Dear design office,

We sell and service plate-working machines for trailer, tank and bridge builders. Many now send long plates out for cutting. We want our own large-format fiber laser cutting machine, 30 a year, at a works cost below €90,000 with its laser source.

It must cut anywhere on 13,000 x 2,500 mm, travel at 100 m/min on both long axes and start and turn at 1 g. Cut parts must be true to 0.2 mm over a metre. Users crane in up to 12 t of plate, spread over the table, then walk up from the front to collect parts, so the plate must lie no higher than 750 mm. A part that tips up by 150 mm must not be struck when the machine travels with its head raised. Fume goes to an extractor too small to draw the whole table at once, and slag is cleared by hand.

The bay is 18 m by 6.5 m, cabinet included, with 2.5 m of headroom. The slab allows 12.5 t without plate. We deliver on a lorry with a 7 m bed and unload with a 1 t forklift. Our two fitters assemble and service it with hand tools.

We buy the source: 1.5 kW, water-cooled, 440 x 600 x 260 mm, 48 kg. Its fibre must not bend tighter than 200 mm. Supply is 380 V, 50 Hz, three-phase. Chiller, gas and extractor stand apart, and each user screens the bay against laser light.

The halls are full of grinding dust, and the cut throws spatter; neither may reach the guides. Electrics follow EN 60204-1. At full speed the machine must stop before it touches someone standing still on the table.

Kind regards,
Head of product, plate machines

The designer's answer:

**What 13 metres and 12 tonnes ask for**

Two loads must not meet. The plate weighs 118 kN and comes off a crane. The cutting head needs tenths of a millimetre at 1.67 m/s. I take the moving bridge as 860 kg, of which about 700 is metal and the rest is the inertia of its motor rotors. At 1 g it needs 860 x 9.81 = 8.4 kN.

**Moving bridge, standing plate**

A fixed bridge with a moving table would need over 26 m of floor and would have to accelerate 12 t. It fails on the 18 m bay. So the plate lies still and a gantry runs over it.

One welded bed could carry both table and guides, but a dropped plate would then shake the guides, and a 14 m bed fits neither lorry nor forklift. I put two low rail beams on the floor and a separate table between them, on its own feet. The rail centres are 3,560 mm apart.

**Rails that travel in pieces**

Each rail is seven sections of 2,120 mm in S235 tube, 300 x 400 x 8. Between feet 1,060 mm apart, half the gantry bends the tube by about 0.002 mm. Stiffness therefore doesn't set its height; it brings the guide up to 485 mm.

A flat bar is welded on top, then milled, drilled and tapped. A rib on it is the shoulder for both guide and rack. The end flanges are faced and reamed from that seat, so two 25 mm locators and four M16 bolts bring each joint into line. Guide lengths of 3,600 mm bridge the section joints.

**Driving the long axis**

A ball screw is out: an 80 mm screw 13 m long, fixed at both ends, whirls near 130 rpm, and at 40 mm lead it would have to turn at 2,500. Linear motors would do it, but magnets along two 14 m tracks go against the price. I use module 2 helical racks with a servo on each side, so that the gantry cannot skew about a single drive.

A 30-tooth pinion moves 200 mm a turn. Through a 5:1 reducer, 100 m/min is 2,500 rpm at the motor. Peak torque of 45 N m gives 45 x 5 / 0.0318 = 7.1 kN, or 6.8 after losses, and 13.6 kN for the pair. That covers 8.4 kN, with full torque up to half speed. The reducer's 3 arcmin is 0.03 mm at the rack. Slots and a jack screw set the backlash.

**Beam, carriage and lift**

The beam is a 6063-T6 extrusion, 200 x 260 mm with inner webs, about 166 kg. A plain steel box of that outside with 8 mm walls weighs 204 kg. It would be about 1.6 times as stiff, but needs seats welded on, stress relief and long milling. The extrusion brings seats and shoulders with it, and only these and its sole are ground. A 100 kg carriage in the middle bends it by 981 x 3,560³ / (48 x 69,000 x 1.32 x 10⁸) = 0.10 mm.

The carriage is milled 6061-T6 plate on four size 25 blocks. Its drive gives 3.4 kN at peak; 1 g needs about 1.3. A 20 x 10 ball screw lifts the head: 7.2 N m gives about 4 kN at peak against a slide of some 15 kg, and a brake holds it without power. The stroke is 250 mm. The carriage cover ends at 840 mm and the slat tips at 655, so a tipped part has 185 mm once the head is raised.

**A table that burns away**

Seven modules of 2 m are welded from sawn tube. With 12 t spread over 13,000 x 2,500 mm, a module carries 118 x 2 / 13 = 18.2 kN. If the middle 90 x 90 x 5 cross tube takes 60 % of that, it sees 10.9 kN; 10,900 / 2 x (1,370 - 625) / 42,900 gives 95 MPa, against 235 for S235. The middle comb, 60 mm deep under its slots, sees about the same.

Slats drop into slotted combs and are replaced by hand. Under each module a central duct has a gated zone on either side, 14 in all, so the extractor draws near the head only. Slag falls into trays that lift out between the combs once the slats are off.

**Keeping dust and spatter off the guides**

Folded covers enclose the rails, and pleated bellows close the gap ahead of and behind the gantry. The rear bellows have 179 pleats. Closed, they take 541 mm; the shortest room is 640.

**Stopping**

Light curtains ride on the gantry, one 600 mm ahead of it and one as far behind. Electronics take 20 ms, or 33 mm. Full torque would brake the gantry in about 90 mm, but the drives may not give it from full speed. I count on 9.1 kN of the 13.6, which stops it within 165 mm in all. Torque is removed 0.3 s later.

If the drives go dead, the two absorbers at each end face ½ x 860 x 1.667² = 1,195 J. Drives that still push add 13,600 x 0.05 = 680 J, which makes 1,875 J. Two of 620 J would fall a third short, so I use M45 absorbers of 1,360 J each. With a peak a quarter above the mean, each post takes 1,875 / (2 x 0.05) x 1.25 = 23.4 kN, 83 mm above the tube, or 1.9 kN m. That is 26 MPa at the post's foot, and the tube's 8 mm top can carry about 5 kN m. The cross carriage brings ½ x 130 x 1.667² = 181 J to a 60 J buffer at either end; absorbers must replace these.

**Fibre, cables and hoses**

The fibre sets the chains. In the long and cross chains it has its own lane and a 200 mm centre-line radius; over the lift the radius is 260. With the head raised, that last arch is the highest point of the machine. Motor leads, gas and water share the chains. The source sits in the cabinet's foot, and gas and water are switched outside its back wall.

**Making thirty a year**

Nearly every enclosure is laser-cut and folded, and frames are sawn and welded; neither needs tooling of its own. The gantry's end seats are welded and stress-relieved before their faces are milled. The beam's extrusion die is the one large tool. Guides, racks, drives, cutting head, bellows, chains and switchgear are bought.

**Assembly and service**

Set, join, level and anchor the rails. Fit guides, racks and rail covers, and place the table and steps. End seats, rail drives and beam follow, then carriage and head, chains and bellows, and last the cabinet and console. The console is anchored to the slab. Rail drives are reached through a screwed side cover, the cross drive through a rear hatch, and the head behind a hinged door. A pump oils the long axes; the lift has nipples.

**Check against the brief**

- Cutting area: met, 13,100 x 2,550 mm of travel.
- 100 m/min: met by gearing, at 2,500 of the motors' 3,000 rpm. 1 g: force suffices up to half speed; above that, to be tested.
- 0.2 mm over a metre: to be tested.
- 12 t of plate: met for a spread load, 95 MPa in cross tube and comb.
- Plate height: met, 655 mm, with steps at the front.
- Tipped parts: met, 185 mm with the head raised. A part that stands more than about 110 mm above the slats also breaks the light curtain and stops the machine.
- Fume and slag: zones and lift-out trays provided; extraction to be tested.
- Bay: met, 16.2 x 5.5 m. Headroom: met, 2.2 m with the head raised.
- Mass: estimated at 10 to 11 t, to be weighed.
- Lorry: met, longest rigid piece 5.6 m. Forklift: met if slats, trays and shields are lifted separately, which leaves about 410 kg in the heaviest table module.
- Hand-tool service: access provided, to be tried by the fitters.
- Source: met, its 440 x 600 x 260 mm fit the cabinet's foot. Supply: drawn for 380 V; the makers must confirm their 400 V parts for it. Fibre bend: missed in the long and cross chains, where the fibre can drift to its lane's inner wall, at 200 - 23.5 + 5 = 181.5 mm. A shelf must hold it outside the centre line; its free ends are checked at fitting.
- Dust and spatter: missed on all guides; the long ones' covers and bellows are also to be tested. The end housings over the long guides are open at their cable windows and round the beam, the cross guides' bellows below and behind, the lift's cover below and at its front arch, vents and roof. The housings' openings must be sealed. The bellows must close against the beam, and the cover on every side, with filtered vents and flexible seals round the head and round the lift's chain and mast, none of them lower than 840 mm with the head raised.
- EN 60204-1: to be tested.
- Stop for a standing person: 165 mm against 600 on paper, at two thirds of the peak force; to be tested. Missed for an arm stretched out over a curtain, until the curtains are taller, and for someone who already stands between a curtain and the gantry, until the reset button is in.
- Cost: not costed; parts and labour must be priced against the €90,000 before release. Floor rails, racks, folded sheet and the extruded beam serve it.

Weak spots still open: the long chain's upper run hangs free for up to 3.6 m behind its trough; its maker must approve that span with the lines in, or a stiffer chain is needed. The floor anchors depend on each user's foundation, which I have to ask the buyer about.

**A gantry that can meet a walker**

Curtains 165 mm off would do for someone standing still, but not for someone walking towards the gantry. With only 9.1 kN of braking, the gantry takes 0.18 s and 165 mm to stop. At 1.6 m/s a walker adds 1.6 x 0.18 = 0.29 m, which makes 455 mm. The curtains resolve 30 mm, for which I add 8 x (30 - 14) = 128 mm. The sum is 583 mm, and both stand 600 mm off. Those 17 mm hang on the assumed braking force, so the stop must be measured before release. At that length a frame of 2 mm tube weighs about 11 kg; 3 mm would make it 16. The curtains' leads are tied under the lower stubs. An arm stretched out over a curtain, 560 mm above the slats, still goes unseen. The curtains must be made taller; the instructions also keep everyone off the table while the machine runs. Between a curtain and the gantry there is room to stand unseen. A stop must therefore stay latched until someone who can see both gaps presses a reset button, wired to the safety relay. That button is still missing.

The slim console would tip at an estimated 70 N on its top, so a lug on each side of its pedestal is packed and anchored to the slab. A push of 300 N at 1,640 mm then pulls 300 x 1,640 / 157 = 3.1 kN on the two M10 anchors together.

The model that follows doesn't have the reset button yet, nor the taller curtains, the fibre's shelf, the cross axis's absorbers, or the closed bellows, cover and end housings. All of these hold up its release.

design.py (build123d, millimetres) builds the pieces and their assembly, and ends with product, the parts list, where each made piece names the folder of its shop programs. Its other words: bodies: what moves as one, the first standing still; joins: how the copies of a body hold; joints: a tree, each at 0 in the pose drawn; after: joints that move first; holds_by: the pair that keeps a setting, or hand, or load; couples: gears, screws, belts and cables; cables: drawn only; order: each copy with the way it comes from, and how far; show: about six seconds of the product at work; comes_out: pulls right out; beside: lies by the product; slings: cloth or cord fast to two bodies; carries: the load of its use; yearly: how many are made in a year; spec: the ratings, loads, sizes and flows of such a product; drives: what moves each axis; tools: tool points with their payload; unit: two parts of one bought reducer or screw; tolerances: datums, sizes and fits that matter, by piece. Part 1 of 6:

FILE: design.py
"""Large-format floor-rail fiber laser plate cutter, 13000 x 2500 mm."""

import math
from collections import defaultdict, namedtuple

from build123d import *


def mid(pair):
    return (pair[0] + pair[1]) / 2


def span(pair):
    return pair[1] - pair[0]


# x runs across the table, y along the rails from the front end caps, z up from the floor.
# On a rail, u is the distance outward from its centre line.
LENGTH, WIDTH = 16200, 4060
MIDDLE = LENGTH / 2
Y_RANGE, X_RANGE, Z_RANGE = (-1600, 11500), (-1223, 1327), (-85, 165)

LEAD_IN = 0.5  # chamfer at the mouth of a seat

# Metric fasteners: pitch, clearance hole, cap head, button head, hexagon and nut height
PITCH = {3: 0.5, 4: 0.7, 5: 0.8, 6: 1, 8: 1.25, 10: 1.5, 12: 1.75, 16: 2, 24: 3}
CLEAR = {3: 3.4, 4: 4.5, 5: 5.5, 6: 6.6, 8: 9, 10: 11, 12: 13.5, 16: 17.5}
CAP_HEAD = {3: 5.5, 4: 7, 5: 8.5, 6: 10, 8: 13, 10: 16, 12: 18}
BUTTON_HEAD = {3: 5.7, 4: 7.6, 5: 9.5, 6: 10.5, 8: 14}
WELD_NUT = {4: (14, 4.5), 5: (18, 5), 6: (20, 6)}  # round base and height of the nuts behind thin sheet
NUT_PILOT = {4: 6, 5: 7, 6: 8}  # their centring collar, and the hole for it
WASHER = {8: (8.4, 16, 1.6), 10: (10.5, 20, 2)}  # bore, outside and thickness
RIVET_NUT = (7, 10, 1, 12, 5.5)  # M5: body, head, its height, length and thread
EARTH_BOSS, LUG_REACH = (20, 12), 26  # welded boss for an M6 earth screw, and its ring terminal
HEXAGON = {4: (7, 3.2), 5: (8, 4.7), 6: (10, 5.2), 10: (16, 8.4), 12: (18, 10.8), 16: (24, 14.8), 24: (36, 21.5)}


# End caps
CAP_W, CAP_D, CAP_Z, CAP_R, CAP_T = 500, 150, (130, 670), 30, 2
CAP_BACK_T, CAP_ARM, CAP_ARM_WALL = 5, 200, 5  # back plate and the arm to the rail beam
CAP_DOOR_W, CAP_DOOR_Z, DOOR_LAP, CAP_LOCK_Z = 278, (213, 583), 14, 535
DOOR_LUG, LUG_PLAY, DOOR_TILT = (30, 4), 0.5, 0.8  # a lug in each corner of a lift-out door's opening, and the tilt that frees them
LOCK_D, LOCK_HEAD, LOCK_L, LOCK_CAM = 22, 30, 18, 45
RAIL_X = (WIDTH - CAP_W) / 2

SECTION, SECTIONS = 2120, 7
TUBE_W, TUBE_H, TUBE_WALL, TUBE_Z = 300, 400, 8, 55
TUBE_TOP, TUBE_MID = TUBE_Z + TUBE_H, TUBE_Z + TUBE_H / 2
FLANGE_W, FLANGE_T, FLANGE_CUT, FLANGE_VENTS = 416, 12, 95, (150, 150)
FLANGE_BOLTS, LOCATORS = ([(u, z) for u in (-182, 182) for z in heights] for heights in ((190, 410), (300,)))
LOCATOR_D, LOCATOR_L, LOCATOR_TAPER, LOCATOR_FIT = 25, 30, 3, (0.05, -0.08)  # press and slip end
SEAT_U, SEAT_L, SEAT_T, SEAT_RIB = (-100, 20), SECTION - 1, 30, 4  # milled seat of guide and rack
SEAT_TOP = TUBE_TOP + SEAT_T
FOOT_PITCH, FOOT_U, FOOT_D, FOOT_M, FOOT_H = SECTION / 2, 197, 150, 24, 121
ANCHOR_R = 52  # a pad's M16 anchor stands outside the foot plate, and is drilled once the rail is in line
FOOT_PLATE_U, FOOT_PLATE_W, FOOT_PLATE_Z = 228, 120, (95, 115)
STAY_T = 10  # upright gussets that carry the covers

# Rail covers, chain tray and chain shelf
COVER_T, COVER_L = 1.5, 5 * FOOT_PITCH
OUTER_U, OUTER_Z, OUTER_SCREW_U = (172, 212), (195, 625), 195  # edge of the stay and inside of the face
INNER_U, INNER_Z, INNER_SCREW_U = (146, 222), (145, 575), 155
LEDGE_U, KERB_U, KERB_H = (146, 170), (212, 215), 12  # the bellows' legs slide on a ledge of the outer cover and behind a kerb of the inner one
SKIRT_U, SKIRT_Z, SKIRT_LIP, LOW_SCREW_Z = OUTER_U[1] + 2 * COVER_T, (125, 242), 18, 212
TRAY_T, TRAY_L, TRAY_U, TRAY_Z, TRAY_WALLS = 4, 2 * SECTION, 410, 240, (50, 35)
TRAYS_Y = (LENGTH - CAP_D - 1.5 * TRAY_L, LENGTH - CAP_D - 0.5 * TRAY_L)
TRAY_BRACKET_T, TRAY_BRACKET_W = 5, 140
SHELF_T, SHELF_R, SHELF_Y, SHELF_W, SHELF_WALL, SHELF_RAMP = 2, 6, (3290, 8670), 148, 32, (95, 35)  # a trough in two halves, each with a ramp
SHELF_BRACKET_T, SHELF_BRACKET_U, SHELF_BRACKET_Z = 12, 183, (560, 637)

# Profile rails and their blocks
Guide = namedtuple("Guide", "size width height waist pitch screw hole head sink top gap block body flange length steel holes thread deep")
GUIDE_30 = Guide(30, 28, 26, 20.5, 80, 8, 9, 14, 12, 42, 6, 90, 58, 16, 97.4, 70, (72, 52), 10, 18)
GUIDE_25 = Guide(25, 23, 22, 16.6, 60, 6, 7, 11, 9, 40, 5.5, 48, 48, 10, 84, 58, (35, 35), 6, 8)
GUIDE_20 = Guide(20, 20, 17.5, 14.6, 60, 5, 6, 9.5, 8.5, 30, 4.6, 44, 44, 8, 77.5, 50.5, (32, 36), 5, 8)
Y_GUIDE_U, Y_GUIDE_L, Y_GUIDES, Y_GUIDE_MID = -75, 3600, 4, MIDDLE + GUIDE_30.pitch

# A pump oils the blocks and racks of Y and X; the head lift has nipples behind its door
NIPPLE, OIL_HOLE, OIL_NOZZLE = (7, 8), 9, (8, 35)
PUMP, PUMP_SCREWS, PUMP_AT = (130, 100, 190), 160, (0, 3730)
DISTRIBUTOR, DISTRIBUTOR_SCREWS, DISTRIBUTOR_PORTS = (80, 20, 20), 70, 10
SEAT_DISTRIBUTOR_Y, SEAT_OIL_HOLES, SEAT_NOZZLE_Y = 3260, [(Y_GUIDE_U, 3185), (-120, 3620)], 3330
DECK_DISTRIBUTOR_Y, DECK_OIL_HOLE, DECK_NOZZLE_X = 3385, (3345, 16), 125

# Helical racks and pinions, module 2, 200 mm a turn
MODULE, TEETH, TURN, BACKLASH = 2, 30, 200, 0.2
TOOTH, PINION_R = TURN / TEETH, TURN / (2 * math.pi)
HELIX = math.acos(MODULE * math.pi / TOOTH)
FLANK = math.atan(math.tan(math.radians(20)) / math.cos(HELIX))
RACK, RACK_L, RACK_HOLES, Y_RACKS = 24, FOOT_PITCH, 8, 13
RACK_BACK, RACK_SCREW = MODULE - RACK, MODULE - RACK + 9  # from the pitch line
PINION_W, PINION_HUB_D, PINION_HUB_L, PINION_LIFT, PINION_GRIP = 24, 56, 20, 1, 0.04  # shrunk on over its key
Y_PINION_U, Y_PINION_Y = 55, 3160
Y_RACK_U = Y_PINION_U - PINION_R
SEAT_RIB_U = (Y_GUIDE_U + GUIDE_30.width / 2, Y_RACK_U + RACK_BACK)

# Servo motors and planetary reducers
Servo = namedtuple("Servo", "flange circle screw pilot shaft shaft_l plate body cap cap_l")
Y_SERVO = Servo(180, 200, 12, 114.3, 35, 60, 18, 160, 110, 35)
X_SERVO = Servo(130, 145, 8, 110, 22, 45, 12, 170, 90, 28)
Z_SERVO = Servo(80, 90, 6, 70, 19, 35, 8, 145, 62, 25)
Reducer = namedtuple("Reducer", "flange circle screw pilot shaft shaft_l length adaptor key servo")
Y_REDUCER = Reducer(142, 165, 10, 130, 40, 85, 195, 70, (12, 8, 40), Y_SERVO)
X_REDUCER = Reducer(115, 130, 8, 110, 32, 75, 165, 55, (10, 8, 40), X_SERVO)
RATIO = 5
HUB_CLAMP_Z = -24  # the input hub's clamping screw, below the motor's face

# Gantry end seats
BASE_U, BASE_Y, BASE_T = 140, (3035, 3750), 25
LANE_U, LANE_DEPTH = Y_GUIDE_U + GUIDE_30.block / 2, 2  # the blocks' seat and its shoulder, milled after welding
PAD_CORNER, PAD_R, PAD_DEPTH = (-22, 3290), 20, 1  # the motor plate's seat, likewise
BASE_Z = SEAT_TOP + GUIDE_30.top - LANE_DEPTH
BASE_TOP = BASE_Z + BASE_T
PAD_Z = BASE_TOP - PAD_DEPTH
Y_BLOCKS_Y, PINION_HOLE = (3110, 3700), 84
Y_PLATE, Y_PLATE_SLOTS, SLOT_PLAY = (144, 244, 22), (110, 216), 6
MESH_BLOCK, MESH_GAP, MESH_Y, MESH_Z = (20, 40, 22), 6, 3205, PAD_Z + Y_PLATE[2] / 2
MESH_U = Y_PINION_U - Y_PLATE[0] / 2 - MESH_GAP - MESH_BLOCK[0] / 2
SWITCH_D, SWITCH_L, SWITCH_GAP = 12, 70, 2
Y_SWITCHES = [(50, 3700), (85, 3700)]
FLAG = (25, 120, 25)
Y_OVERRUN, X_OVERRUN = 50, 45  # from the limit switch, which brakes the axis, to absorber or buffer
ABSORBER_D, ABSORBER_L, ABSORBER_STROKE, ABSORBER_BUTTON = 45, 120, 50, (35, 10)  # the pair at each end takes 1.9 kJ from a gantry whose drives still push
POST, POST_U, POST_THREAD, POST_SETBACK = (70, 80, 115), 99, 40, 20
ABSORBER_Z = BASE_Z + BASE_T / 2
WEB_T, WEB_U, WEB_Y, RIB_Y = 12, 100, (3300, 3650), 3460
JOINING_Y, JOINING_T, DOWEL_X = (3285, 3635), 19, 1570
HUB_SIZE, HUB_HOLES, HUB_SOCKETS, WEB_HUB_AT = (162, 40, 22), 148, (22, 6), (3545, 660)  # passive distributors for the sensor cables


# Gantry beam: an extrusion with a core tube, eight webs and eight cells
BEAM_L, BEAM_Y, BEAM_Z = 3660, (3360, 3560), (845, 1105)
BEAM_SEAT_WALL, BEAM_WALL, BEAM_WEB, BEAM_CORE, SHOULDER, RELIEF = 14, 8, 7, 78, (8, 4), 1.5
BEAM_FOOT, BEAM_BOLTS_X = (25, 15), (1615, 1740, 1800)
BEAM_BOLTS_Y = (BEAM_Y[0] - 13, BEAM_Y[1] + 13)
X_GUIDE_L, TOP_GUIDE_Y, FRONT_GUIDE_Z, X_RACKS = 3060, 3400, 940, 3
X_PINION_Y = 3525
X_RACK_Y = X_PINION_Y - PINION_R
X_STOP, X_STOP_Z, X_STOP_HOLES, DOG = (100, 30, 30), 883, (35, 60, 85), (124, 35, 30)
SMALL_BUFFER, LARGE_BUFFER = (20, 40, 6), (25, 40, 8)
X_STOP_X = span(X_RANGE) / 2 + DOG[0] / 2 + X_OVERRUN + LARGE_BUFFER[1]
X_TRAY_WINDOW, X_TRAY_WINDOW_AT = (180, 76, 15), (1370, 54)
X_TRAY_L, X_TRAY_T, X_TRAY_Y, X_TRAY_Z, X_TRAY_PITCH, X_TRAY_SCREWS = 3070, 3, 3800, (918, 960, 1030), 420, 8
X_TRAY_TONGUE, TIE_SLOT, TIES_X = (-1740, 3656), (12, 4), -1700  # the lines from the long chain land on it and are tied down

# End housings
HOOD_T, HOOD_R, HOOD_U = 2, 8, (-240, 165)
HOOD_Y = (2995, 3280, 3650, 3810)  # front, step, back of the tall part, tail
HOOD_Z = (590, 715, 1045, 1235)  # hem, tail, step, top
HOOD_SCREWS_Y, APRON_SCREWS_Y, HOOD_SCREW_Z = (3305, 3615), (3380, 3540), BEAM_Z[0] - JOINING_T / 2
HOOD_STOP_AT = (3460, 1000)  # a stop button on each outer side
CABLE_WINDOW, HOOD_WINDOW_AT, GLAND_D, GLAND_Z = (88, 72, 15), (-165, 778), 16, 690  # the cables' ways in
SERVICE_Y, SERVICE_Z, SERVICE_LAP, SERVICE_PITCH = (3003, 3275), (650, 1040), (32, 12), 160  # cover over each rail drive
EDGE_LIP, EDGE_SKIN = 5, 1.5  # rubber strip on the edges that cables pass
BEAM_GAP_Y, BEAM_GAP_Z = (3327, 3588), 1113
RECESS_GAP = 5  # round the beam's bellows, which close inside the housings, against a wall over the rail

# Light-curtain frames. The gantry stops within 165 mm; both curtains stand 600 off, for someone who walks towards it.
FRAME, STUB, FRAME_WALL, FRAME_U, FRAME_Y, FRAME_Z = 40, 30, 2, 140, (2412, 4430), (712, 1275)
STUBS_Z, STUB_FOOT = (742, 970), (40, 38, 8)
CURTAIN, CURTAIN_CAP, CURTAIN_SCREWS = (34, 32, 550), 50, 480
CURTAINS_Y = [y + way * (RIVET_NUT[2] + CURTAIN[1] / 2) for y, way in zip(FRAME_Y, (-1, 1))]
CURTAIN_Z = mid(FRAME_Z)

# Cross carriage: x runs from its middle
CARRIAGE_X = -mid(X_RANGE)
CARRIAGE_W, CARRIAGE_T, CARRIAGE_Z, X_BLOCKS = 322, 20, (850, 1470), 220
CARRIAGE_Y = BEAM_Y[0] - GUIDE_25.top - CARRIAGE_T  # the front plate's face
DECK_W, DECK_Y, DECK_Z = 310, 3610, BEAM_Z[1] + GUIDE_25.top
DECK_SCREWS = (-110, -28, 28, 110)
X_PLATE, X_PLATE_SLOTS = (130, 200, 16), (90, 168)
X_SWITCH_X, DOG_SCREWS = X_STOP_X - span(X_RANGE) / 2, 100
CARRIAGE_HUB_AT = (118, 1375)

# Head lift
RISER, RISER_X, RISER_Z, RISER_SCREWS = (30, 80, 500), 68, 1110, (1000, 1110, 1310, 910)
Z_GUIDE_L, Z_BLOCKS_Z = 480, (1000, 1140)
SLIDE_W, SLIDE_T, SLIDE_Z = 186, 20, (825, 1175)
SLIDE_Y = CARRIAGE_Y - RISER[1] - GUIDE_20.top - SLIDE_T  # the slide's face
SCREW_Y, SCREW_D, LEAD, JOURNAL, SCREW_END = 3245, 20, 10, 15, 12
TAIL_Z, MOUNT_Z, NUT_BLOCK_Z = (880, 905), (1295, 1405), (1040, 1080)
MOUNT_W, MOUNT_FRONT, MOUNT_ROOM, MOUNT_WINDOW_DEPTH, MOUNT_SCREWS = 90, 3200, 50, 32, (68, 70)
TAIL_SCREWS, NUT_BLOCK_W, NUT_BLOCK_SCREWS = 56, 86, (64, 20)
NUT_D, NUT_L, NUT_FLANGE, NUT_CIRCLE = 36, 60, (58, 44, 10), 47
SUPPORT_PILOT, SUPPORT_FLANGE, SUPPORT_CIRCLE = (40, 17), (63, 52, 15), 50  # FK15 fixed end
BEARING_6002, INNER_RING_D, TAIL_GRIP, TAIL_FLOAT = (15, 32, 9), 20.4, 0.01, 1  # on a k5 journal of the screw, free to slide in its seat
COUPLING_D, COUPLING_Z = 44, (1335, 1395)
Z_BUFFERS = [(x, 3212) for x in (-32, 32)]
Z_SWITCHES = [(3262, NUT_BLOCK_Z[0] + Z_RANGE[0] - 6), (3262, NUT_BLOCK_Z[1] + Z_RANGE[1] + 6)]
MAST_W, MAST_T, MAST_Z, MAST_SCREWS = 180, 6, (1130, 1290, 1440), (70, 1152)
MAST_WINDOW, MAST_LAND = (104, 10), 40  # width and corner of the lines' way; its ends keep this far from the bends

# Cutting head: z runs from the nozzle's tip
NOZZLE_Z, HEAD_OFFSET, HEAD_H = 735, 75.5, 364
HEAD_Y = SLIDE_Y - HEAD_OFFSET
HEAD_HOLES = [(x, z) for x in (-50, 50) for z in (111, 189)]
HEAD_LUG, FOCUS_Z, FOCUS = 12, 165, 12
HEAD_PORTS = {"water in": (52, 12, 150), "water out": (52, -12, 262), "gas": (-54, -10, 160), "control": (20, 56, 340)}
PLUG_PORTS, PLUG_PORT_X = (30, 70), 22  # the fibre plug's water ports, above the socket

# Carriage cover and its door
COVER_W, SHEET = CARRIAGE_W + 4, 2
COVER_Y = (3188, 3430, 3600, 3838)  # door seam, step, start of the slope, back
COVER_Z = (840, 1137, 1289, 1485, 1530)  # hem, start of the slope, knee, rear roof, front roof
COVER_SCREWS_Z = (1230, 1420)
LOUVRE, LOUVRE_ANGLE, LOUVRE_PITCH, LOUVRE_ROWS = (110, 5), -25, 47, ((3385, 1268, 7), (3385, 1205, 5))  # first slot and count of each row
LOW_VENT, LOW_VENT_AT, LOW_VENT_ROWS = (75, 4), (3255, 900), (15, 3)
MOTOR_WELL = (280, 146, 10)  # the cross motor and its plugs stand out of the roof; a long key reaches its plate's screws
REAR_HATCH, REAR_HATCH_Z, REAR_HATCH_LAP, REAR_HATCH_SCREWS = (240, 146, 10), 1380, (22, 8), (262, 120)
DOOR_Y, DOOR_X, TRIM, ARCH = (2995, 3085), (104, 130), 25, (96, 975)
TRIM_SCREWS_Z, Z_HINGES_Z, DOOR_SCREW = (920, 1450), (995, 1370), (3204, 1185)
HINGE, HINGE_HOLES, HINGE_PIN = (22, 60, 4), (14, 36), 6
HINGE_PLATE = (20, 56, 4)
LUG_W, LUG_T, LUG_LEGS = 180, 4, (60, 70)  # a chain's lug reaches past both sides of its opening in the cover
TAB_T = 3

Pleats = namedtuple("Pleats", "flank open eye")  # cloth from fold to fold, pitch at full stretch, and the end frame's screws below the roof
Y_PLEATS, X_PLEATS, CLOTH, END_FRAME = Pleats(46, 78, 54), Pleats(24, 40, 38), 0.5, 2  # a closed pleat takes 3
Y_BELLOWS_U, Y_BELLOWS_TOP, Y_BELLOWS_LEG, Y_BELLOWS_TABS = (-209, 168), 655, 79, (-90, 90)
X_BELLOWS_Y, X_BELLOWS_TOP, X_BELLOWS_LEG, X_BELLOWS_TABS = (3303, 3573), 1165, 315, (3442, 3540)
Y_BELLOWS_EYE, X_BELLOWS_EYE = Y_BELLOWS_TOP - Y_PLEATS.eye, X_BELLOWS_TOP - X_PLEATS.eye

# Cable chains: closed links, drawn as one piece
CHAIN_H, CHAIN_WALL, CHAIN_LINK, CHAIN_W = 50, 1.5, 90, 130
CHAIN_EYE, CHAIN_SCREWS, CHAIN_PAD = 25, 80, 2.5  # screw holes in the end links
LANE, LANES, LAYER, FIBRE_BEND = 13.5, 9, 9, 200  # the fibre has the first lane to itself, and is nowhere bent tighter; the others have two layers
Y_CHAIN_U, Y_CHAIN_ENDS, Y_CHAIN_LOOP, Y_CHAIN_Z = 325, (8000, 4000), 9935, (TRAY_Z + TRAY_T, TRAY_Z + TRAY_T + 2 * FIBRE_BEND + CHAIN_H)
X_CHAIN_Y, X_CHAIN_FIXED, X_CHAIN_LOOP, X_CHAIN_Z = 3725, 200, 905, (X_TRAY_Z[1], X_TRAY_Z[1] + 2 * FIBRE_BEND + CHAIN_H)
Z_CHAIN_W, Z_CHAIN_Y, Z_CHAIN_LOOP, Z_CHAIN_ENDS = 150, (3075, 3645), 1835, (COVER_Z[3] + 5, 1380)
PLUG_L = 18
ARM, ARM_WALL, ARM_Y, ARM_PLATE_T, PADDLE_T, PADDLE_Y = 40, 3, (3420, 4090), 8, 4, 3990  # the tube that tows the long chain
DUCT_COVER, DUCT_COVER_LIP = (154, 52), 25  # over the lines from the cabinet to the chain tray
FLOOR_WAY_Y, DUCT_COVER_GAP = (3950, 7050), 70

# Table: seven modules on their own feet
MODULE_L, MODULES, TABLE_Y, TABLE_W, TABLE_TOP = 2000, 7, 1400, 2940, 578
SIDE_TUBE, CROSS_TUBE, CROSS_Z, LEG, BEARER, TABLE_WALL, SIDE_WALL, BEARER_WALL = (100, 200), 90, 390, 100, (60, 40), 5, 4, 3
CROSS_Y = (MODULE_L - CROSS_TUBE) / 2  # the end tubes meet over each joint, and keep the beam off it
LEG_X, LEG_Y, LEG_PLATE = (TABLE_W - SIDE_TUBE[0]) / 2, 500, 120
END_BAR = (40, 4)
SLAT_L, SLAT_T, SLAT_Z, SLAT_PITCH, SLAT_TOOTH = 2700, 3, (540, 655), 80, (36, 30)
COMBS_X, COMB_T, COMB_TOP = (-1330, -690, 0, 690, 1330), 5, 585
DUCT_W, DUCT_Z, SPIGOT_L, SPIGOT_PLAY = 300, (156, CROSS_Z), 70, 0.5
DAMPER, DAMPER_Z, DAMPER_SCREWS, GATE_CYLINDER = (440, 150, 20), 305, 410, 180
GATE_LINES, HOSE_HOLE = (DUCT_W / 2 + DAMPER[2] + 10, DAMPER_Z + DAMPER[1] / 2 - 16), 25  # x and z of the gates' cylinders and lines
SHIELD, SHIELD_X = (220, MODULE_L - 10, 3), 114  # keeps the spent beam off duct, gates and hoses
TROUGH_T, TROUGH_L = 1.5, 1860  # closes each side of a module to a zone that its gate draws from
SLAG_TRAYS_X, SLAG_TRAY_Y, SLAG_TRAY_H, HAND_SLOT = ((228, 684), (696, 1324)), (50, 905), 90, (110, 28)  # one under each window of the frame

# Steps
STEP_W, STEP_T, STEP_Y, STEP_Z = 2750, 4, (345, 621, 893, 1275), (54, 232, 403, 578)
STEP_LIP, STEP_SCREW_PITCH = 45, 460
STRINGER_T, SOLE, SOLE_FEET, SMALL_FOOT = 5, (120, 920, 10), (35, 520), (60, 12, 70)
CHEEK_W, CHEEK_T = 70, 3
CHEEK = [(1275, 175), (1275, 590), (820, 590), (325, 295), (325, 175)]
CHEEK_SCREWS = [(700, 215), (1000, 480), (1200, 260)]

# Electrical cabinet: x and y run from its middle
CABINET_AT, CABINET_W, CABINET_D, CABINET_Z, FLOOR_T = (-3050, 2970), 760, 980, (70, 1857), 4
CASTOR_H, CASTOR_D, CASTOR_M = 70, 50, 12
CABINET_CASTORS, LAMP_AT, LAMP = (444, 840), (335, -430), (20, 113, 58, 52)  # pole and lens: diameter and height
CABINET_DOOR_Y, CABINET_DOOR_Z, CABINET_HINGES_Z = (-460, 428), (156, 1805), (347, 975, 1603)
HANDLE_AT, HANDLE, DOOR_SLOT, STIFFENERS_Y = (185, mid(CABINET_DOOR_Z)), (28, 120), (8, 105), (-250, 80)
SEAL, SEAL_GAP, SEAL_Y, SEAL_Z = (10, 8), 5.5, (-433, 424), (160, 1801)  # foam strip on the door, squeezed to this gap
REBATE_T, REBATE_LAP = 3, 18  # the ring that it shuts against, and its edge inside the strip's outline
ROD_D, ROD_DEPTH, ROD_LAP, LATCH_GEAR_R, KEEPER = 8, 23, 10, 10, (8, 40, 40)  # rod latch, from the door's face
ROD_GUIDE, ROD_GUIDES_Z, STRAP_Z = (30, 16, 40), (70, 740), 520  # guides from the handle, and the door's earth strap
HATCH_X, HATCH_Z, PANE_X, PANE_Z, PANE_T, TAPE_T = (-277, 315), (110, 410), (-229, 220), (181, 343), 3, 1
LATCH_X, LATCH = 267, (26, 67)
PANEL_X, PANEL_Y, PANEL_Z, PANEL_T = 340, (-330, 450), (560, 1780), 4  # mounting plate
PANEL_RAIL_W, PANEL_RAIL_T, PANEL_SCREWS = 34, 3, (580, 3)
OUTLET, OUTLET_AT, FAN, FANS_AT = (170, 80), (170, 250), (120, 38, 105), [(-260, 420), (-80, 420)]
FILTER, FILTER_MAT, VENT_D, VENTS_AT = (150, 16), (118, 10), 110, [(-150, 1650), (100, 1650)]  # the fans blow in through mats, and the air leaves through two more
ENTRY_FRAME, ENTRY_SCREWS = (210, 110, 12), (190, 90)
INLET_D, INLET_AT, STOP_AT, SOURCE, SOURCE_AT = 32, (-200, 600), (-390, 1400), (440, 600, 260), (-60, -100)
ISOLATOR, ISOLATOR_AT, ISOLATOR_SCREWS, FIBRE_OUTLET = (64, 62), (-200, 1200), 48, (176, 176)
UNION_D, UNION_L, UNIONS_X, UNION_Z = 22, 24, (-130, -70), 194  # the source's water passes the back wall straight behind it
GUARD, GUARD_Y, GUARD_LIP, DRAIN_D = (156, 144), (215, 486), 24, 12  # a hood over these two hoses, and a drain under them
# Gas and water are switched outside, on the back wall: width, height, depth, and the x and z of each
FLUID_UNITS = {"Gas valve block": (150, 100, 70, [(200, 700)]), "Water manifold": (120, 60, 60, [(-290, 200)])}
# Units on the mounting plate: width, height, depth, and the y and z of each
UNITS = {
    "Main breaker": (75, 130, 70, [(370, 1640)]),
    "Line filter": (90, 200, 90, [(260, 1640)]),
    "Contactor": (55, 95, 110, [(160, 1640), (90, 1640)]),
    "Power supply": (115, 215, 50, [(-20, 1640)]),
    "Safety relay": (45, 100, 115, [(-130, 1640)]),
    "Height controller": (110, 150, 45, [(-240, 1640)]),
    "Y servo drive": (100, 250, 200, [(360, 1280), (235, 1280)]),
    "X servo drive": (80, 200, 180, [(120, 1280)]),
    "Z servo drive": (55, 170, 170, [(30, 1280)]),
    "Branch breakers": (324, 90, 70, [(-130, 1000)]),
    "Terminal block": (300, 50, 45, [(230, 940)]),
    "Fuse row": (90, 40, 45, [(-90, 1440)]),
}
BOARD, BOARD_R, BOARD_AT, BOARD_LIFT = (200, 120, 1.6), 3, (-170, 1280), 10  # I/O board
BOARD_HOLES = [(x, y) for x in (-94, 0, 94) for y in (-54, 54)]
BOARD_PLUGS = {"supply": (-76, 1), "controller": (-30, 1), "lamp": (47, 1), "inputs": (-47, -1), "valves": (47, -1)}  # along the board, and which edge

# Console: x and y run from the middle of its pedestal
CONSOLE_AT, PEDESTAL_Z, PEDESTAL_GAP = (-2917, 920), (70, 1020), 277
PEDESTAL = [(PEDESTAL_GAP / 2, -235), (166, -235), (264, -150), (264, 150), (166, 235), (PEDESTAL_GAP / 2, 235)]
VENT, VENT_PITCH, VENT_ROWS = (5, 26), (15, 40), 22
CONSOLE_CASTORS, NECK, NECK_Y = (316, 350), (400, 200, 6), -20
CONSOLE_LUG, CONSOLE_LUG_T, CONSOLE_LUG_Z = (120, 45), 5, (4, 150)  # width and reach; it clears the slab, so that the castors still roll
CONSOLE_W, CONSOLE_Z = 600, 1065
CONSOLE = [(222, 1630), (155, 1640), (65, 1140), (-198, 1122), (-198, CONSOLE_Z)]  # back of the top, top, root, nose, hem
CONSOLE_HEEL, CONSOLE_SCREWS = 110, [(-150, 1087), (50, 1087)]
MONITOR, MONITOR_UP, MONITOR_SCREWS, BEZEL = (550, 345, 8), 283, (526, 280), 24
STRIP, STRIP_UP, BUTTON_D, BUTTON_PITCH = (416, 55, 2), 53, 19, 58
KEYBOARD, KEYBOARD_AT, MOUSE, MOUSE_AT = (320, 135, 8), (-90, 135), (100, 62, 34), (225, 150)
CONSOLE_STOP_AT, TRAY_NOTCH = (15, 1100), (-70, 38, 1076)  # stop button in the right cheek, beside the mouse
COMPUTER, BACK_SCREWS_Z, BACK_WINDOW_AT, GROMMET_D = (200, 260, 320), (150, 545, 940), (50, 130), 14


UP, DOWN, LEFT, RIGHT, FRONT, BACK = (0, 0, 1), (0, 0, -1), (-1, 0, 0), (1, 0, 0), (0, -1, 0), (0, 1, 0)
ON, UNDER = (Align.CENTER, Align.CENTER, Align.MIN), (Align.CENTER, Align.CENTER, Align.MAX)
CUT = Mode.SUBTRACT


def at_x(x):
    """Sketch plane (y, z) that faces right."""
    return Plane.YZ.offset(x)


def at_y(y):
    """Sketch plane (x, z) that faces the front."""
    return Plane.XZ.offset(-y)


def at_z(z):
    """Sketch plane (x, y) that faces up."""
    return Plane.XY.offset(z)


def row(pitch, count, centre=0):
    return [centre + pitch * (k - (count - 1) / 2) for k in range(count)]


def corners(width, depth):
    return [(x, y) for x in row(width, 2) for y in row(depth, 2)]


def square_on(circle):
    """Four holes at 45 degrees on a bolt circle."""
    return corners(circle / math.sqrt(2), circle / math.sqrt(2))


def outline(*points):
    """A closed sketch through the points; a third number rounds that corner."""
    with BuildSketch() as shape:
        with BuildLine():
            Polyline(*[p[:2] for p in points], close=True)
        make_face()
        for p in points:
            if len(p) > 2:
                fillet(shape.vertices().sort_by_distance((p[0], p[1], 0))[0], p[2])
    return shape.sketch


def creased(points, t, radius=None):
    """Both faces of folded sheet, with their radii: one runs through the points, the metal lies to its left."""
    ways = [(Vector(b) - Vector(a)).normalized() for a, b in zip(points, points[1:])]
    near, far = [], []
    for p, a, b in zip(points, [ways[0], *ways], [*ways, ways[-1]]):
        q = Vector(p) + Vector(-a.Y - b.Y, a.X + b.X) * (t / (1 + a.dot(b)))
        turn, r = a.cross(b).Z, radius or (t if t < 3 else 1.25 * t)
        near.append((*p, r + t * (turn > 0)) if abs(turn) > 1e-6 else p)
        far.append((q.X, q.Y, r + t * (turn < 0)) if abs(turn) > 1e-6 else (q.X, q.Y))
    return near, far


def bent(points, t, radius=None):
    """The section of folded sheet."""
    near, far = creased(points, t, radius)
    return outline(*near, *far[::-1])


def window(x, y, radius=4):
    """A rounded rectangle between two pairs of limits."""
    return outline((x[0], y[0], radius), (x[1], y[0], radius), (x[1], y[1], radius), (x[0], y[1], radius))


def opening(size, centre):
    """A rounded rectangle of this width, height and radius."""
    return window(row(size[0], 2, centre[0]), row(size[1], 2, centre[1]), size[2])


def hollow(width, height, wall):
    """The section of a cold-formed rectangular tube."""
    with BuildSketch() as section:
        RectangleRounded(width, height, 2 * wall)
        RectangleRounded(width - 2 * wall, height - 2 * wall, wall, mode=CUT)
    return section.sketch


def block(x, y, z, mode=Mode.ADD):
    """A box between three pairs of limits."""
    with Locations((mid(x), mid(y), mid(z))):
        Box(abs(x[1] - x[0]), abs(y[1] - y[0]), abs(z[1] - z[0]), mode=mode)


def rounds(points, way, d, length, mode=Mode.ADD):
    """Cylinders that start at the points and run along way."""
    with Locations(*[Plane(p, z_dir=way) for p in points]):
        Cylinder(d / 2, length, align=ON, mode=mode)


def holes(points, way, d, depth):
    rounds(points, way, d, depth, CUT)


def tapped(points, way, m, depth):
    """Blind threads, with the tap drill three pitches deeper."""
    holes(points, way, m, depth)
    holes(points, way, round(m - PITCH[m] + 0.001, 1), depth + 3 * PITCH[m])


def seat(point, way, d, depth):
    """A bored seat with its lead-in."""
    holes([point], way, d, depth)
    with Locations(Plane(point, z_dir=way)):
        Cone(d / 2 + LEAD_IN, d / 2, LEAD_IN, align=ON, mode=CUT)


def sunk(points, way, m, thickness):
    """Counterbored holes for cap screws."""
    holes(points, way, CLEAR[m], thickness)
    holes(points, way, CAP_HEAD[m] + 2, m + 1)


def hexagon(across):
    with BuildSketch() as flats:
        RegularPolygon(across / 2, 6, major_radius=False)
    return flats.sketch


# ---------------------------------------------------------------- Standard fasteners


def make_cap_screw(m, length):  # ISO 4762
    with BuildPart() as screw:
        Cylinder(m / 2, length, align=UNDER)
        Cylinder(CAP_HEAD[m] / 2, m, align=ON)
        extrude(at_z(m) * hexagon(0.8 * m), amount=-0.55 * m, mode=CUT)
    return screw.part


def make_button_screw(m, length):  # ISO 7380
    r, h = BUTTON_HEAD[m] / 2, 0.55 * m
    with BuildPart() as screw:
        revolve(Plane.XZ * outline((0, -length), (m / 2, -length), (m / 2, 0), (r, 0), (0.9 * r, 0.4 * h), (0.45 * r, h), (0, h)), Axis.Z)
        extrude(at_z(h) * hexagon(0.55 * m), amount=-0.7 * h, mode=CUT)
    return screw.part


def make_dowel(d, length):  # ISO 2338
    with BuildPart() as pin:
        Cylinder(d / 2, length, align=ON)
        chamfer(pin.edges().filter_by(GeomType.CIRCLE), d / 10)
    return pin.part


def make_panel_nut(d):
    with BuildPart() as nut:
        extrude(hexagon(d + 5), amount=4)
        Hole(d / 2)
    return nut.part


def make_bolt(m, length):  # ISO 4017
    with BuildPart() as bolt:
        Cylinder(m / 2, length, align=UNDER)
        extrude(hexagon(HEXAGON[m][0]), amount=0.625 * m)
    return bolt.part


def make_nut(m):  # ISO 4032
    with BuildPart() as nut:
        extrude(hexagon(HEXAGON[m][0]), amount=HEXAGON[m][1])
        Hole(m / 2)
    return nut.part


def make_weld_nut(m):
    base, height = WELD_NUT[m]
    with BuildPart() as nut:
        Cylinder(base / 2, 1.2, align=ON)
        Cylinder(0.75 * m, height, align=ON)
        Cylinder(NUT_PILOT[m] / 2, 1.5, align=UNDER)
        Hole(m / 2)
    return nut.part


def make_washer(m):  # ISO 7089
    bore, d, t = WASHER[m]
    with BuildPart() as washer:
        Cylinder(d / 2, t, align=ON)
        Hole(bore / 2)
    return washer.part


def make_rivet_nut():
    body, head, height, length, threaded = RIVET_NUT
    with BuildPart() as nut:
        Cylinder(head / 2, height, align=ON)
        Cylinder(body / 2, length, align=UNDER)
        Hole(2.5)
        holes([(0, 0, threaded - length)], UP, 5.6, length)
    return nut.part


def make_earth_boss():
    d, height = EARTH_BOSS
    with BuildPart() as boss:
        Cylinder(d / 2, height, align=ON)
        holes([(0, 0, height)], DOWN, 6, height - 1)
    return boss.part


def make_ring_terminal():  # the wire leaves along +x
    with BuildPart() as lug:
        Cylinder(6, 1, align=ON)
        block((0, LUG_REACH / 2 + 2), (-2.5, 2.5), (0, 1))
        rounds([(LUG_REACH / 2, 0, 3)], RIGHT, 6.7, LUG_REACH / 2)
        Hole(3.2)
    return lug.part


def make_edge_strip(width, height, radius, t):  # z = 0 is the middle of the sheet
    with BuildPart() as strip:
        with BuildSketch():
            RectangleRounded(width + 2 * EDGE_LIP, height + 2 * EDGE_LIP, radius + EDGE_LIP)
            RectangleRounded(width - 2 * EDGE_SKIN, height - 2 * EDGE_SKIN, radius - EDGE_SKIN, mode=CUT)
        extrude(amount=t / 2 + EDGE_SKIN, both=True)
        with BuildSketch():
            Rectangle(2 * width, 2 * height)
            RectangleRounded(width, height, radius, mode=CUT)
        extrude(amount=t / 2, both=True, mode=CUT)
    return strip.part


def make_grommet(d, sheet):
    r, t = d / 2, sheet / 2
    half = [(r - 2, t + EDGE_SKIN), (r + 2, t + EDGE_SKIN), (r + 2, t), (r, t)]
    with BuildPart() as grommet:
        revolve(Plane.XZ * outline(*half, *[(x, -z) for x, z in half[::-1]]), Axis.Z)
    return grommet.part


# ---------------------------------------------------------------- Rail beams (x is u)


def make_rail_tube():
    with BuildPart() as tube:
        extrude(at_y(0) * hollow(TUBE_W, TUBE_H, TUBE_WALL), amount=SECTION / 2 - FLANGE_T, both=True)
    return tube.part


def make_rail_flange():  # faced and reamed after welding, from the shoulder of the guide's seat
    w, h = FLANGE_W / 2, TUBE_H / 2
    with BuildPart() as flange:
        extrude(at_y(0) * outline((-TUBE_W / 2, -h), (TUBE_W / 2, -h), (w, FLANGE_CUT - h), (w, h, 10), (-w, h, 10), (-w, FLANGE_CUT - h)), amount=FLANGE_T)
        holes([(u, 0, z - TUBE_MID) for u, z in FLANGE_BOLTS], FRONT, CLEAR[16], FLANGE_T)
        holes([(u, 0, z - TUBE_MID) for u, z in LOCATORS], FRONT, LOCATOR_D, FLANGE_T)
        holes([(u, 0, z) for u, z in corners(*FLANGE_VENTS)], FRONT, CLEAR[8], FLANGE_T)
    return flange.part


def make_joint_locator():  # pressed into one flange; its tapered nose leads the next one home
    press, slip = ((LOCATOR_D + fit) / 2 for fit in LOCATOR_FIT)
    with BuildPart() as locator:
        revolve(Plane.XZ * outline((0, -FLANGE_T), (press - 0.5, -FLANGE_T), (press, 1.5 - FLANGE_T), (press, -0.5), (slip, 0), (slip, FLANGE_T), (slip - LOCATOR_TAPER, LOCATOR_L - FLANGE_T), (0, LOCATOR_L - FLANGE_T)), Axis.Z)
    return locator.part


def guide_seat(guide_holes):
    """The rib between guide and rack is the shoulder that both are set against."""
    with BuildPart() as bar:
        block(SEAT_U, row(SEAT_L, 2), (-SEAT_T, 0))
        block(SEAT_RIB_U, row(SEAT_L, 2), (0, SEAT_RIB))
        tapped([(Y_GUIDE_U, y, 0) for y in row(GUIDE_30.pitch, guide_holes)], DOWN, 8, 19)
        tapped([(Y_RACK_U + RACK_SCREW, y, 0) for y in row(RACK_L / RACK_HOLES, 2 * RACK_HOLES)], DOWN, 6, 16)
    return bar.part


def make_odd_guide_seat():
    return guide_seat(27)


def make_even_guide_seat():
    return guide_seat(26)


def make_foot_plate():
    near, far, w, t = TUBE_W / 2 - FOOT_U, FOOT_PLATE_U - FOOT_U, FOOT_PLATE_W / 2, FOOT_PLATE_Z[1] - FOOT_PLATE_Z[0]
    with BuildPart() as plate:
        extrude(outline((near, -w), (far, -w, 25), (far, w, 25), (near, w)), amount=t)
        Hole(FOOT_M / 2)
    return plate.part


def cover_stay(flange, top, screw):
    root, foot, edge = TUBE_W / 2, FOOT_PLATE_Z[1], flange[1]
    with BuildPart() as stay:
        extrude(at_y(0) * outline((root, foot), (root + 26, foot), (root + 26, foot + 35), (edge, foot + 75), (edge, top, 4), (flange[0], top, 3), (flange[0], TUBE_TOP + 40), (root, TUBE_TOP)), amount=STAY_T / 2, both=True)
        tapped([(screw, 0, top)], DOWN, 5, 17)
        tapped([(edge, 0, LOW_SCREW_Z)], LEFT, 5, 17)
    return stay.part


def make_outer_stay():
    return cover_stay(OUTER_U, OUTER_Z[1] - COVER_T, OUTER_SCREW_U)


def make_inner_stay():
    return cover_stay(INNER_U, INNER_Z[1] - COVER_T, INNER_SCREW_U)


def make_levelling_foot(d, m, height):  # the hexagon turns the stud in its pad
    with BuildPart() as foot:
        revolve(Plane.XZ * outline((0, 0), (d / 2, 0), (d / 2, m / 2), (d / 2 - m / 2, 0.8 * m), (m, m), (m / 2, 1.4 * m), (m / 2, height), (0, height)), Axis.Z)
        extrude(at_z(1.25 * m) * hexagon(1.25 * m), amount=m / 2)
        if m == FOOT_M:  # the anchors belong to the foundation and are not drawn
            holes([(ANCHOR_R, 0, 0)], UP, CLEAR[16], m)
            holes([(ANCHOR_R, 0, m / 2)], UP, 32, m)
    return foot.part


def make_stop_post():  # the absorber stands out of its -y face
    with BuildPart() as post:
        Box(*POST, align=ON)
        holes([(0, POST[1] / 2, ABSORBER_Z - TUBE_TOP)], FRONT, ABSORBER_D, POST[1])
        holes([(0, POST[1] / 2, ABSORBER_Z - TUBE_TOP)], FRONT, ABSORBER_D + 2, POST[1] - POST_THREAD)
    return post.part


def make_shock_absorber():  # z = 0 is the front of its threaded body
    with BuildPart() as absorber:
        Cylinder(ABSORBER_D / 2, ABSORBER_L, align=UNDER)
        Cylinder(5, ABSORBER_STROKE, align=ON)
        rounds([(0, 0, ABSORBER_STROKE)], UP, *ABSORBER_BUTTON)
    return absorber.part


def make_switch_flag():
    with BuildPart() as flag:
        Box(*FLAG, align=ON)
    return flag.part


def make_buffer(d, length, m):  # rubber on a steel disc with a stud
    with BuildPart() as buffer:
        Cylinder(d / 2, length, align=ON)
        fillet(buffer.edges().sort_by(Axis.Z)[-1], d / 8)
        Cylinder(m / 2, 2 * m, align=UNDER)
    return buffer.part


def rail_cover(lip, edge, heights, screw):
    stays = row(FOOT_PITCH, 6)  # at each end two covers share a screw
    with BuildPart() as cover:
        extrude(at_y(0) * bent([(edge + COVER_T, heights[0]), (edge + COVER_T, heights[1]), (lip, heights[1])], COVER_T), amount=COVER_L / 2, both=True)
        holes([(screw, y, heights[1]) for y in stays], DOWN, 7, COVER_T)
        holes([(edge, y, LOW_SCREW_Z) for y in stays], RIGHT, 7, COVER_T)
    return cover.part


def make_outer_cover():
    return rail_cover(LEDGE_U[1], OUTER_U[1], OUTER_Z, OUTER_SCREW_U)


def make_cover_ledge():
    with BuildPart() as ledge:
        extrude(at_y(0) * bent([(LEDGE_U[1], OUTER_Z[1] - COVER_T), (LEDGE_U[1], INNER_Z[1]), (LEDGE_U[0], INNER_Z[1])], COVER_T, 2 * COVER_T), amount=COVER_L / 2, both=True)
    return ledge.part


def make_inner_cover():
    return rail_cover(INNER_U[0] - 2, INNER_U[1], INNER_Z, INNER_SCREW_U)


def make_cover_kerb():
    with BuildPart() as kerb:
        block(KERB_U, row(COVER_L, 2), (INNER_Z[1], INNER_Z[1] + KERB_H))
    return kerb.part


def make_rail_skirt():
    with BuildPart() as skirt:
        extrude(at_y(0) * bent([(SKIRT_U - SKIRT_LIP, SKIRT_Z[0]), (SKIRT_U, SKIRT_Z[0]), (SKIRT_U, SKIRT_Z[1])], COVER_T), amount=COVER_L / 2, both=True)
        holes([(SKIRT_U, y, LOW_SCREW_Z) for y in row(FOOT_PITCH, 6)], LEFT, 7, COVER_T)
    return skirt.part


def make_chain_tray():
    with BuildPart() as tray:
        extrude(at_y(0) * bent([(SKIRT_U, TRAY_Z + TRAY_WALLS[0]), (SKIRT_U, TRAY_Z), (TRAY_U, TRAY_Z), (TRAY_U, TRAY_Z + TRAY_WALLS[1])], TRAY_T), amount=TRAY_L / 2, both=True)
        holes([(u, TRAYS_Y[0] - Y_CHAIN_ENDS[0] - CHAIN_EYE, TRAY_Z) for u in row(CHAIN_SCREWS, 2, Y_CHAIN_U)], UP, CLEAR[5], TRAY_T)
    return tray.part


def make_tray_bracket():
    with BuildPart() as bracket:
        extrude(at_y(0) * bent([(TRAY_U - 15, TRAY_Z), (SKIRT_U, TRAY_Z), (SKIRT_U, LOW_SCREW_Z - 40)], TRAY_BRACKET_T), amount=TRAY_BRACKET_W / 2, both=True)
        holes([(SKIRT_U, 0, LOW_SCREW_Z)], RIGHT, CLEAR[5], TRAY_BRACKET_T)
    return bracket.part


def make_chain_shelf():  # carries and guides the upper run over the front half of the stroke; z = 0 is its underside
    w, end, (run, drop), relief = SHELF_W / 2, span(SHELF_Y) / 2, SHELF_RAMP, SHELF_R + 2 * SHELF_T
    with BuildPart() as shelf:
        extrude(at_y(0) * bent([(-w, SHELF_WALL), (-w, 0), (w, 0), (w, SHELF_WALL)], SHELF_T, SHELF_R), amount=end - relief)
        extrude(at_x(0) * bent([(-end - run, -drop), (-end, 0), (0, 0)], SHELF_T, SHELF_R), amount=w - relief, both=True)
    return shelf.part


def make_shelf_bracket():  # hooks over the outer cover, and leans on its face
    face, tip, (heel, top) = OUTER_U[1] + COVER_T, Y_CHAIN_U + SHELF_W / 2, SHELF_BRACKET_Z
    with BuildPart() as bracket:
        extrude(at_y(0) * outline((SHELF_BRACKET_U, OUTER_Z[1]), (face, OUTER_Z[1], 2), (face, heel), (face + 20, heel), (tip, top - 20), (tip, top), (SHELF_BRACKET_U, top)), amount=SHELF_BRACKET_T / 2, both=True)
        holes([(OUTER_SCREW_U, 0, top)], DOWN, CLEAR[5], top - OUTER_Z[1])
    return bracket.part


# ---------------------------------------------------------------- End caps (y from the front face)


def doorway(x, z):
    """The opening behind a lift-out door with these limits."""
    return window(*[(a + DOOR_LAP, b - DOOR_LAP) for a, b in (x, z)])


def make_cap_shell():
    w = CAP_W / 2
    with BuildPart() as shell:
        extrude(at_z(CAP_Z[0]) * bent([(-w, CAP_D), (-w, 0), (w, 0), (w, CAP_D)], CAP_T, CAP_R - CAP_T), amount=CAP_Z[1] - CAP_Z[0])
        extrude(at_y(CAP_T) * doorway(row(CAP_DOOR_W, 2), CAP_DOOR_Z), amount=CAP_T, mode=CUT)
    return shell.part


def make_cap_lid():
    w, r = CAP_W / 2 - CAP_T, CAP_R - CAP_T
    with BuildPart() as lid:
        extrude(outline((-w, CAP_D - CAP_BACK_T), (-w, CAP_T, r), (w, CAP_T, r), (w, CAP_D - CAP_BACK_T)), amount=CAP_T)
    return lid.part


def make_cap_back():
    with BuildPart() as back:
        block(row(CAP_W - 2 * CAP_T, 2), (-CAP_BACK_T, 0), CAP_Z)
        with BuildSketch(at_y(0)):
            with Locations((0, CAP_LOCK_Z - 25)):
                RectangleRounded(220, 150, 15)  # with the door off, the bellows' screws and the rail's end are reached through here
        extrude(amount=CAP_BACK_T, mode=CUT)
        holes([(u, 0, Y_BELLOWS_EYE) for u in Y_BELLOWS_TABS], FRONT, 5, CAP_BACK_T)
    return back.part


def make_cap_arm():
    with BuildPart() as arm:
        extrude(at_y(0) * hollow(CAP_ARM, CAP_ARM, CAP_ARM_WALL), amount=-(MIDDLE - SECTIONS * SECTION / 2 - CAP_D - FLANGE_T))
    return arm.part


def make_cap_door():
    with BuildPart() as door:
        with BuildSketch(at_y(0)):
            with Locations((0, mid(CAP_DOOR_Z))):
                RectangleRounded(CAP_DOOR_W, CAP_DOOR_Z[1] - CAP_DOOR_Z[0], 3)
            with Locations((0, CAP_LOCK_Z)):
                Circle(LOCK_D / 2 + 0.25, mode=CUT)
        extrude(amount=CAP_T)
    return door.part


def make_door_tongue():  # hooks a lift-out door behind its sill
    with BuildPart() as tongue:
        extrude(at_x(0) * bent([(0, 26), (0, 14), (CAP_T + 0.3, 2), (CAP_T + 0.3, -8)], CAP_T), amount=60, both=True)
    return tongue.part


def make_door_lug():  # four of them carry a lift-out door and hold it square
    with BuildPart() as lug:
        extrude(at_y(0) * window(row(DOOR_LUG[0], 2), row(DOOR_LUG[0], 2)), amount=-DOOR_LUG[1])
    return lug.part


def make_lock_barrel(plate=None):  # quarter-turn lock for a 22 mm hole; it is drawn locked, with barrel and core as one
    with BuildPart() as barrel:
        Cylinder(LOCK_D / 2, LOCK_L, align=UNDER)
        if plate:
            extrude(window(row(plate[0], 2), row(plate[1], 2), 6), amount=6)
            extrude(window(row(plate[0] - 12, 2), row(plate[1] - 20, 2), 4), amount=12)
        else:
            Cone(LOCK_HEAD / 2, LOCK_HEAD / 2 - 2, 5, align=ON)
            holes([(0, 0, 5)], DOWN, 16, 8)
            block((-4, 4), (-4, 4), (-3, 4))
    return barrel.part


def make_lock_cam():  # its nut bears on the door, its tongue behind the frame
    with BuildPart() as cam:
        extrude(hexagon(27), amount=-8)
        block((-9, 9), (0, LOCK_CAM), (-CAP_T - 4, -CAP_T))
        Hole(LOCK_D / 2)
    return cam.part


# ---------------------------------------------------------------- Guides, racks and drives


def guide_section(g, play=0):
    w, n, h = g.width / 2 + play, g.waist / 2 + play, g.height
    half = [(w, -play), (w, 0.45 * h), (n, 0.58 * h), (n, 0.68 * h), (w, 0.8 * h), (w, h + play)]
    return outline(*half, *[(-x, z) for x, z in half[::-1]])


def guide_holes(g, length):
    return row(g.pitch, round(length / g.pitch))


def make_guide(g, length):
    with BuildPart() as rail:
        extrude(at_y(0) * guide_section(g), amount=length / 2, both=True)
        with Locations(*[(0, y, g.height) for y in guide_holes(g, length)]):
            CounterBoreHole(g.hole / 2, g.head / 2, g.sink, g.height)
    return rail.part


def oil_port(g):
    """The mouth of the fitting on a block's +y end."""
    return (0, g.length / 2 + NIPPLE[1], (g.height + g.top - 2) / 2)


def make_guide_block(g):
    with BuildPart() as carriage:
        block(row(g.body, 2), row(g.steel, 2), (g.gap, g.top))
        block(row(g.block, 2), row(g.steel, 2), (g.top - g.flange, g.top))
        block(row(g.body - 2, 2), row(g.length, 2), (g.gap, g.top - 2))  # end caps with the wipers
        rounds([oil_port(g)], FRONT, *NIPPLE)
        extrude(at_y(0) * guide_section(g, 0.1), amount=g.length, both=True, mode=CUT)
        holes([(x, y, g.top) for x, y in corners(*g.holes)], DOWN, g.thread, g.deep)
    return carriage.part

def make_rack():  # the pitch line lies on x = 0; the ends follow the helix, so that lengths join tooth to tooth
    lean, slope = math.tan(HELIX), math.tan(FLANK)
    tip, root = TOOTH / 4 - MODULE * slope, TOOTH / 4 + 1.25 * MODULE * slope
    teeth = [(x, y + dy) for y in row(TOOTH, round(RACK_L / TOOTH)) for x, dy in ((-1.25 * MODULE, -root), (MODULE, -tip), (MODULE, tip), (-1.25 * MODULE, root))]
    end = RACK_L / 2 - 0.1
    with BuildPart() as rack:
        face = outline((RACK_BACK, -end), (-1.25 * MODULE, -end), *teeth, (-1.25 * MODULE, end), (RACK_BACK, end))
        extrude(Pos(0, -lean * (PINION_LIFT + PINION_W / 2)) * face, amount=RACK / math.cos(HELIX), dir=(0, lean, 1))
        sunk([(RACK_SCREW, y, RACK) for y in row(RACK_L / RACK_HOLES, RACK_HOLES)], DOWN, 6, RACK)
    return rack.part


def make_pinion(r):
    base, twist = PINION_R * math.cos(FLANK), math.degrees(PINION_W * math.tan(HELIX) / PINION_R)
    involute = lambda radius: math.tan(a := math.acos(min(base / radius, 1))) - a
    half = lambda radius: math.degrees((TOOTH / 2 - BACKLASH) / (2 * PINION_R) + involute(PINION_R) - involute(radius))
    radii = (PINION_R - 1.25 * MODULE, PINION_R - MODULE / 2, PINION_R, PINION_R + MODULE / 2, PINION_R + MODULE)
    flank = [(radius, -half(radius)) for radius in radii] + [(radius, half(radius)) for radius in radii[::-1]]
    rim = lambda turn: outline(*[tuple(Vector(radius, 0).rotate(Axis.Z, 360 * k / TEETH + a + turn))[:2] for k in range(TEETH) for radius, a in flank])
    with BuildPart() as pinion:
        add(Solid.extrude_linear_with_rotation(rim(twist / 2).face(), (0, 0, 0), (0, 0, PINION_W), -twist))
        rounds([(0, 0, PINION_W)], UP, PINION_HUB_D, PINION_HUB_L)
        Hole((r.shaft - PINION_GRIP) / 2)
        block((0, r.shaft / 2 + 3.3), row(r.key[0], 2), (0, PINION_W + PINION_HUB_L), CUT)
    return pinion.part


def make_key(r):  # DIN 6885 A, lying in the shaft's keyway
    with BuildPart() as key:
        with BuildSketch(at_x(r.shaft / 2 - 5)):
            with Locations((0, 2 + r.key[2] / 2)):
                SlotOverall(r.key[2], r.key[0], rotation=90)
        extrude(amount=r.key[1])
    return key.part


def make_reducer_case(r):  # z = 0 is the mounting face
    s = r.servo
    with BuildPart() as case:
        with BuildSketch():
            RectangleRounded(r.flange, r.flange, 8)
        extrude(amount=25)
        Cylinder(r.flange / 2 - 2, r.length, align=ON)
        with BuildSketch(at_z(r.length)):
            RectangleRounded(s.flange, s.flange, 8)
        extrude(amount=-r.adaptor)
        Cylinder(r.pilot / 2 - 0.02, 8, align=UNDER)
        Hole(r.shaft / 2 + 0.05)
        holes([(0, 0, r.length / 2 - 30)], UP, r.shaft + 30.1, r.length)  # room of the gear set
        holes([(0, 0, r.length)], DOWN, s.pilot, 5)
        holes([(x, y, 0) for x, y in square_on(r.circle)], UP, r.screw, 22)
        holes([(x, y, r.length) for x, y in square_on(s.circle)], DOWN, s.screw, 28)
        holes([(s.shaft / 2 + 7, 0, r.length + HUB_CLAMP_Z)], BACK, 14, s.flange)  # way to the clamping screw
    return case.part


def make_reducer_output(r):  # planet carrier and keyed shaft; z = 0 is the shaft's end
    with BuildPart() as shaft:
        Cylinder(r.shaft / 2, r.shaft_l + r.length / 2, align=ON)
        rounds([(0, 0, r.shaft_l + r.length / 2 - 29.9)], UP, r.shaft + 30, 29.9)
        add(make_key(r), mode=CUT)
    return shaft.part


def slit_clamp(x, z, m, heights):
    """A slit on the +x side of a hub, and across it the seat and thread of a cap screw from +y."""
    block((0, 60), (-1, 1), heights, CUT)
    holes([(x, 6, z)], BACK, CAP_HEAD[m] + 1, 40)
    holes([(x, 0, z)], BACK, CLEAR[m], 6)
    holes([(x, 0, z)], FRONT, m, 40)


def make_reducer_input(r):  # sun shaft with its clamping hub; z = 0 is the motor's face
    with BuildPart() as hub:
        rounds([(0, 0, -10)], DOWN, r.shaft + 30, r.length / 2 - 10.5)
        holes([(0, 0, 0)], DOWN, r.servo.shaft, r.servo.shaft_l + 2)
        slit_clamp(r.servo.shaft / 2 + 7, HUB_CLAMP_Z, 6, (HUB_CLAMP_Z - 16, 0))
    return hub.part


def make_servo_case(s):  # stator, encoder cap and two plugs; z = 0 is the mounting face
    w, notch = s.flange / 2, s.circle / math.sqrt(8) - CAP_HEAD[s.screw] / 2 - 2
    with BuildPart() as case:
        with BuildSketch():
            RectangleRounded(s.flange, s.flange, s.screw)
        extrude(amount=s.plate)
        with BuildSketch():
            Rectangle(s.flange - 2, 2 * notch)
            Rectangle(2 * notch, s.flange - 2)
        extrude(amount=s.body)
        rounds([(0, 0, s.body)], UP, s.cap, s.cap_l)
        Cylinder(s.pilot / 2 - 0.02, 3, align=UNDER)
        rounds([(0, 0, s.body - 25)], LEFT, 0.22 * s.flange, w + PLUG_L)  # power plug
        rounds([(0, 0, s.body + s.cap_l / 2)], LEFT, 18, s.cap / 2 + PLUG_L)  # encoder plug
        holes([(0, 0, -3)], UP, s.shaft + 0.1, s.body)
        holes([(0, 0, 25)], UP, 0.5 * s.flange + 1, s.body - 55)
        holes([(x, y, 0) for x, y in square_on(s.circle)], UP, CLEAR[s.screw], s.plate)
    return case.part


def make_servo_rotor(s):
    with BuildPart() as rotor:
        rounds([(0, 0, -s.shaft_l)], UP, s.shaft, s.shaft_l + s.body - 4)
        rounds([(0, 0, 25.1)], UP, 0.5 * s.flange, s.body - 55.2)
    return rotor.part


def motor_plate(r, size, slots, m):
    """The slots set the pinion's backlash."""
    with BuildPart() as plate:
        with BuildSketch():
            RectangleRounded(size[0], size[1], 6)
            with Locations(*corners(*slots)):
                SlotCenterToCenter(SLOT_PLAY, CLEAR[m], mode=CUT)
        extrude(amount=size[2])
        seat((0, 0, size[2]), DOWN, r.pilot, size[2])
        sunk([(x, y, 0) for x, y in square_on(r.circle)], UP, r.screw, size[2])
    return plate.part


def make_y_motor_plate():  # the jack screw goes into one of the two holes in its edge, as the side asks
    with BuildPart() as plate:
        add(motor_plate(Y_REDUCER, Y_PLATE, Y_PLATE_SLOTS, 10))
        tapped([(-Y_PLATE[0] / 2, y, Y_PLATE[2] / 2) for y in row(2 * (MESH_Y - Y_PINION_Y), 2)], RIGHT, 6, 12)
    return plate.part


def make_x_motor_plate():
    return motor_plate(X_REDUCER, X_PLATE, X_PLATE_SLOTS, 8)


def make_mesh_block():
    with BuildPart() as lug:
        Box(*MESH_BLOCK, align=ON)
        holes([(-MESH_BLOCK[0] / 2, 0, MESH_Z - BASE_TOP)], RIGHT, CLEAR[6], MESH_BLOCK[0])
    return lug.part


def make_oil_pump():  # the motor stands on the tank; the outlets face -x
    w, d, h = PUMP
    with BuildPart() as pump:
        extrude(window(row(w, 2), row(d, 2), 12), amount=0.6 * h)
        extrude(window(row(w - 20, 2), row(d - 20, 2), 6), amount=h)
        block(row(PUMP_SCREWS + 20, 2), row(d - 40, 2), (0, 3))
        holes([(x, 0, 0) for x in row(PUMP_SCREWS, 2)], UP, CLEAR[6], 3)
    return pump.part


def make_oil_distributor():
    length, width, height = DISTRIBUTOR
    with BuildPart() as distributor:
        block(row(length, 2), row(width, 2), (0, 6))
        block(row(length - 20, 2), row(width, 2), (0, height))
        rounds([(x, 0, height) for x in row(DISTRIBUTOR_PORTS, 6)], UP, *NIPPLE)
        holes([(x, 0, 0) for x in row(DISTRIBUTOR_SCREWS, 2)], UP, CLEAR[4], 6)
    return distributor.part
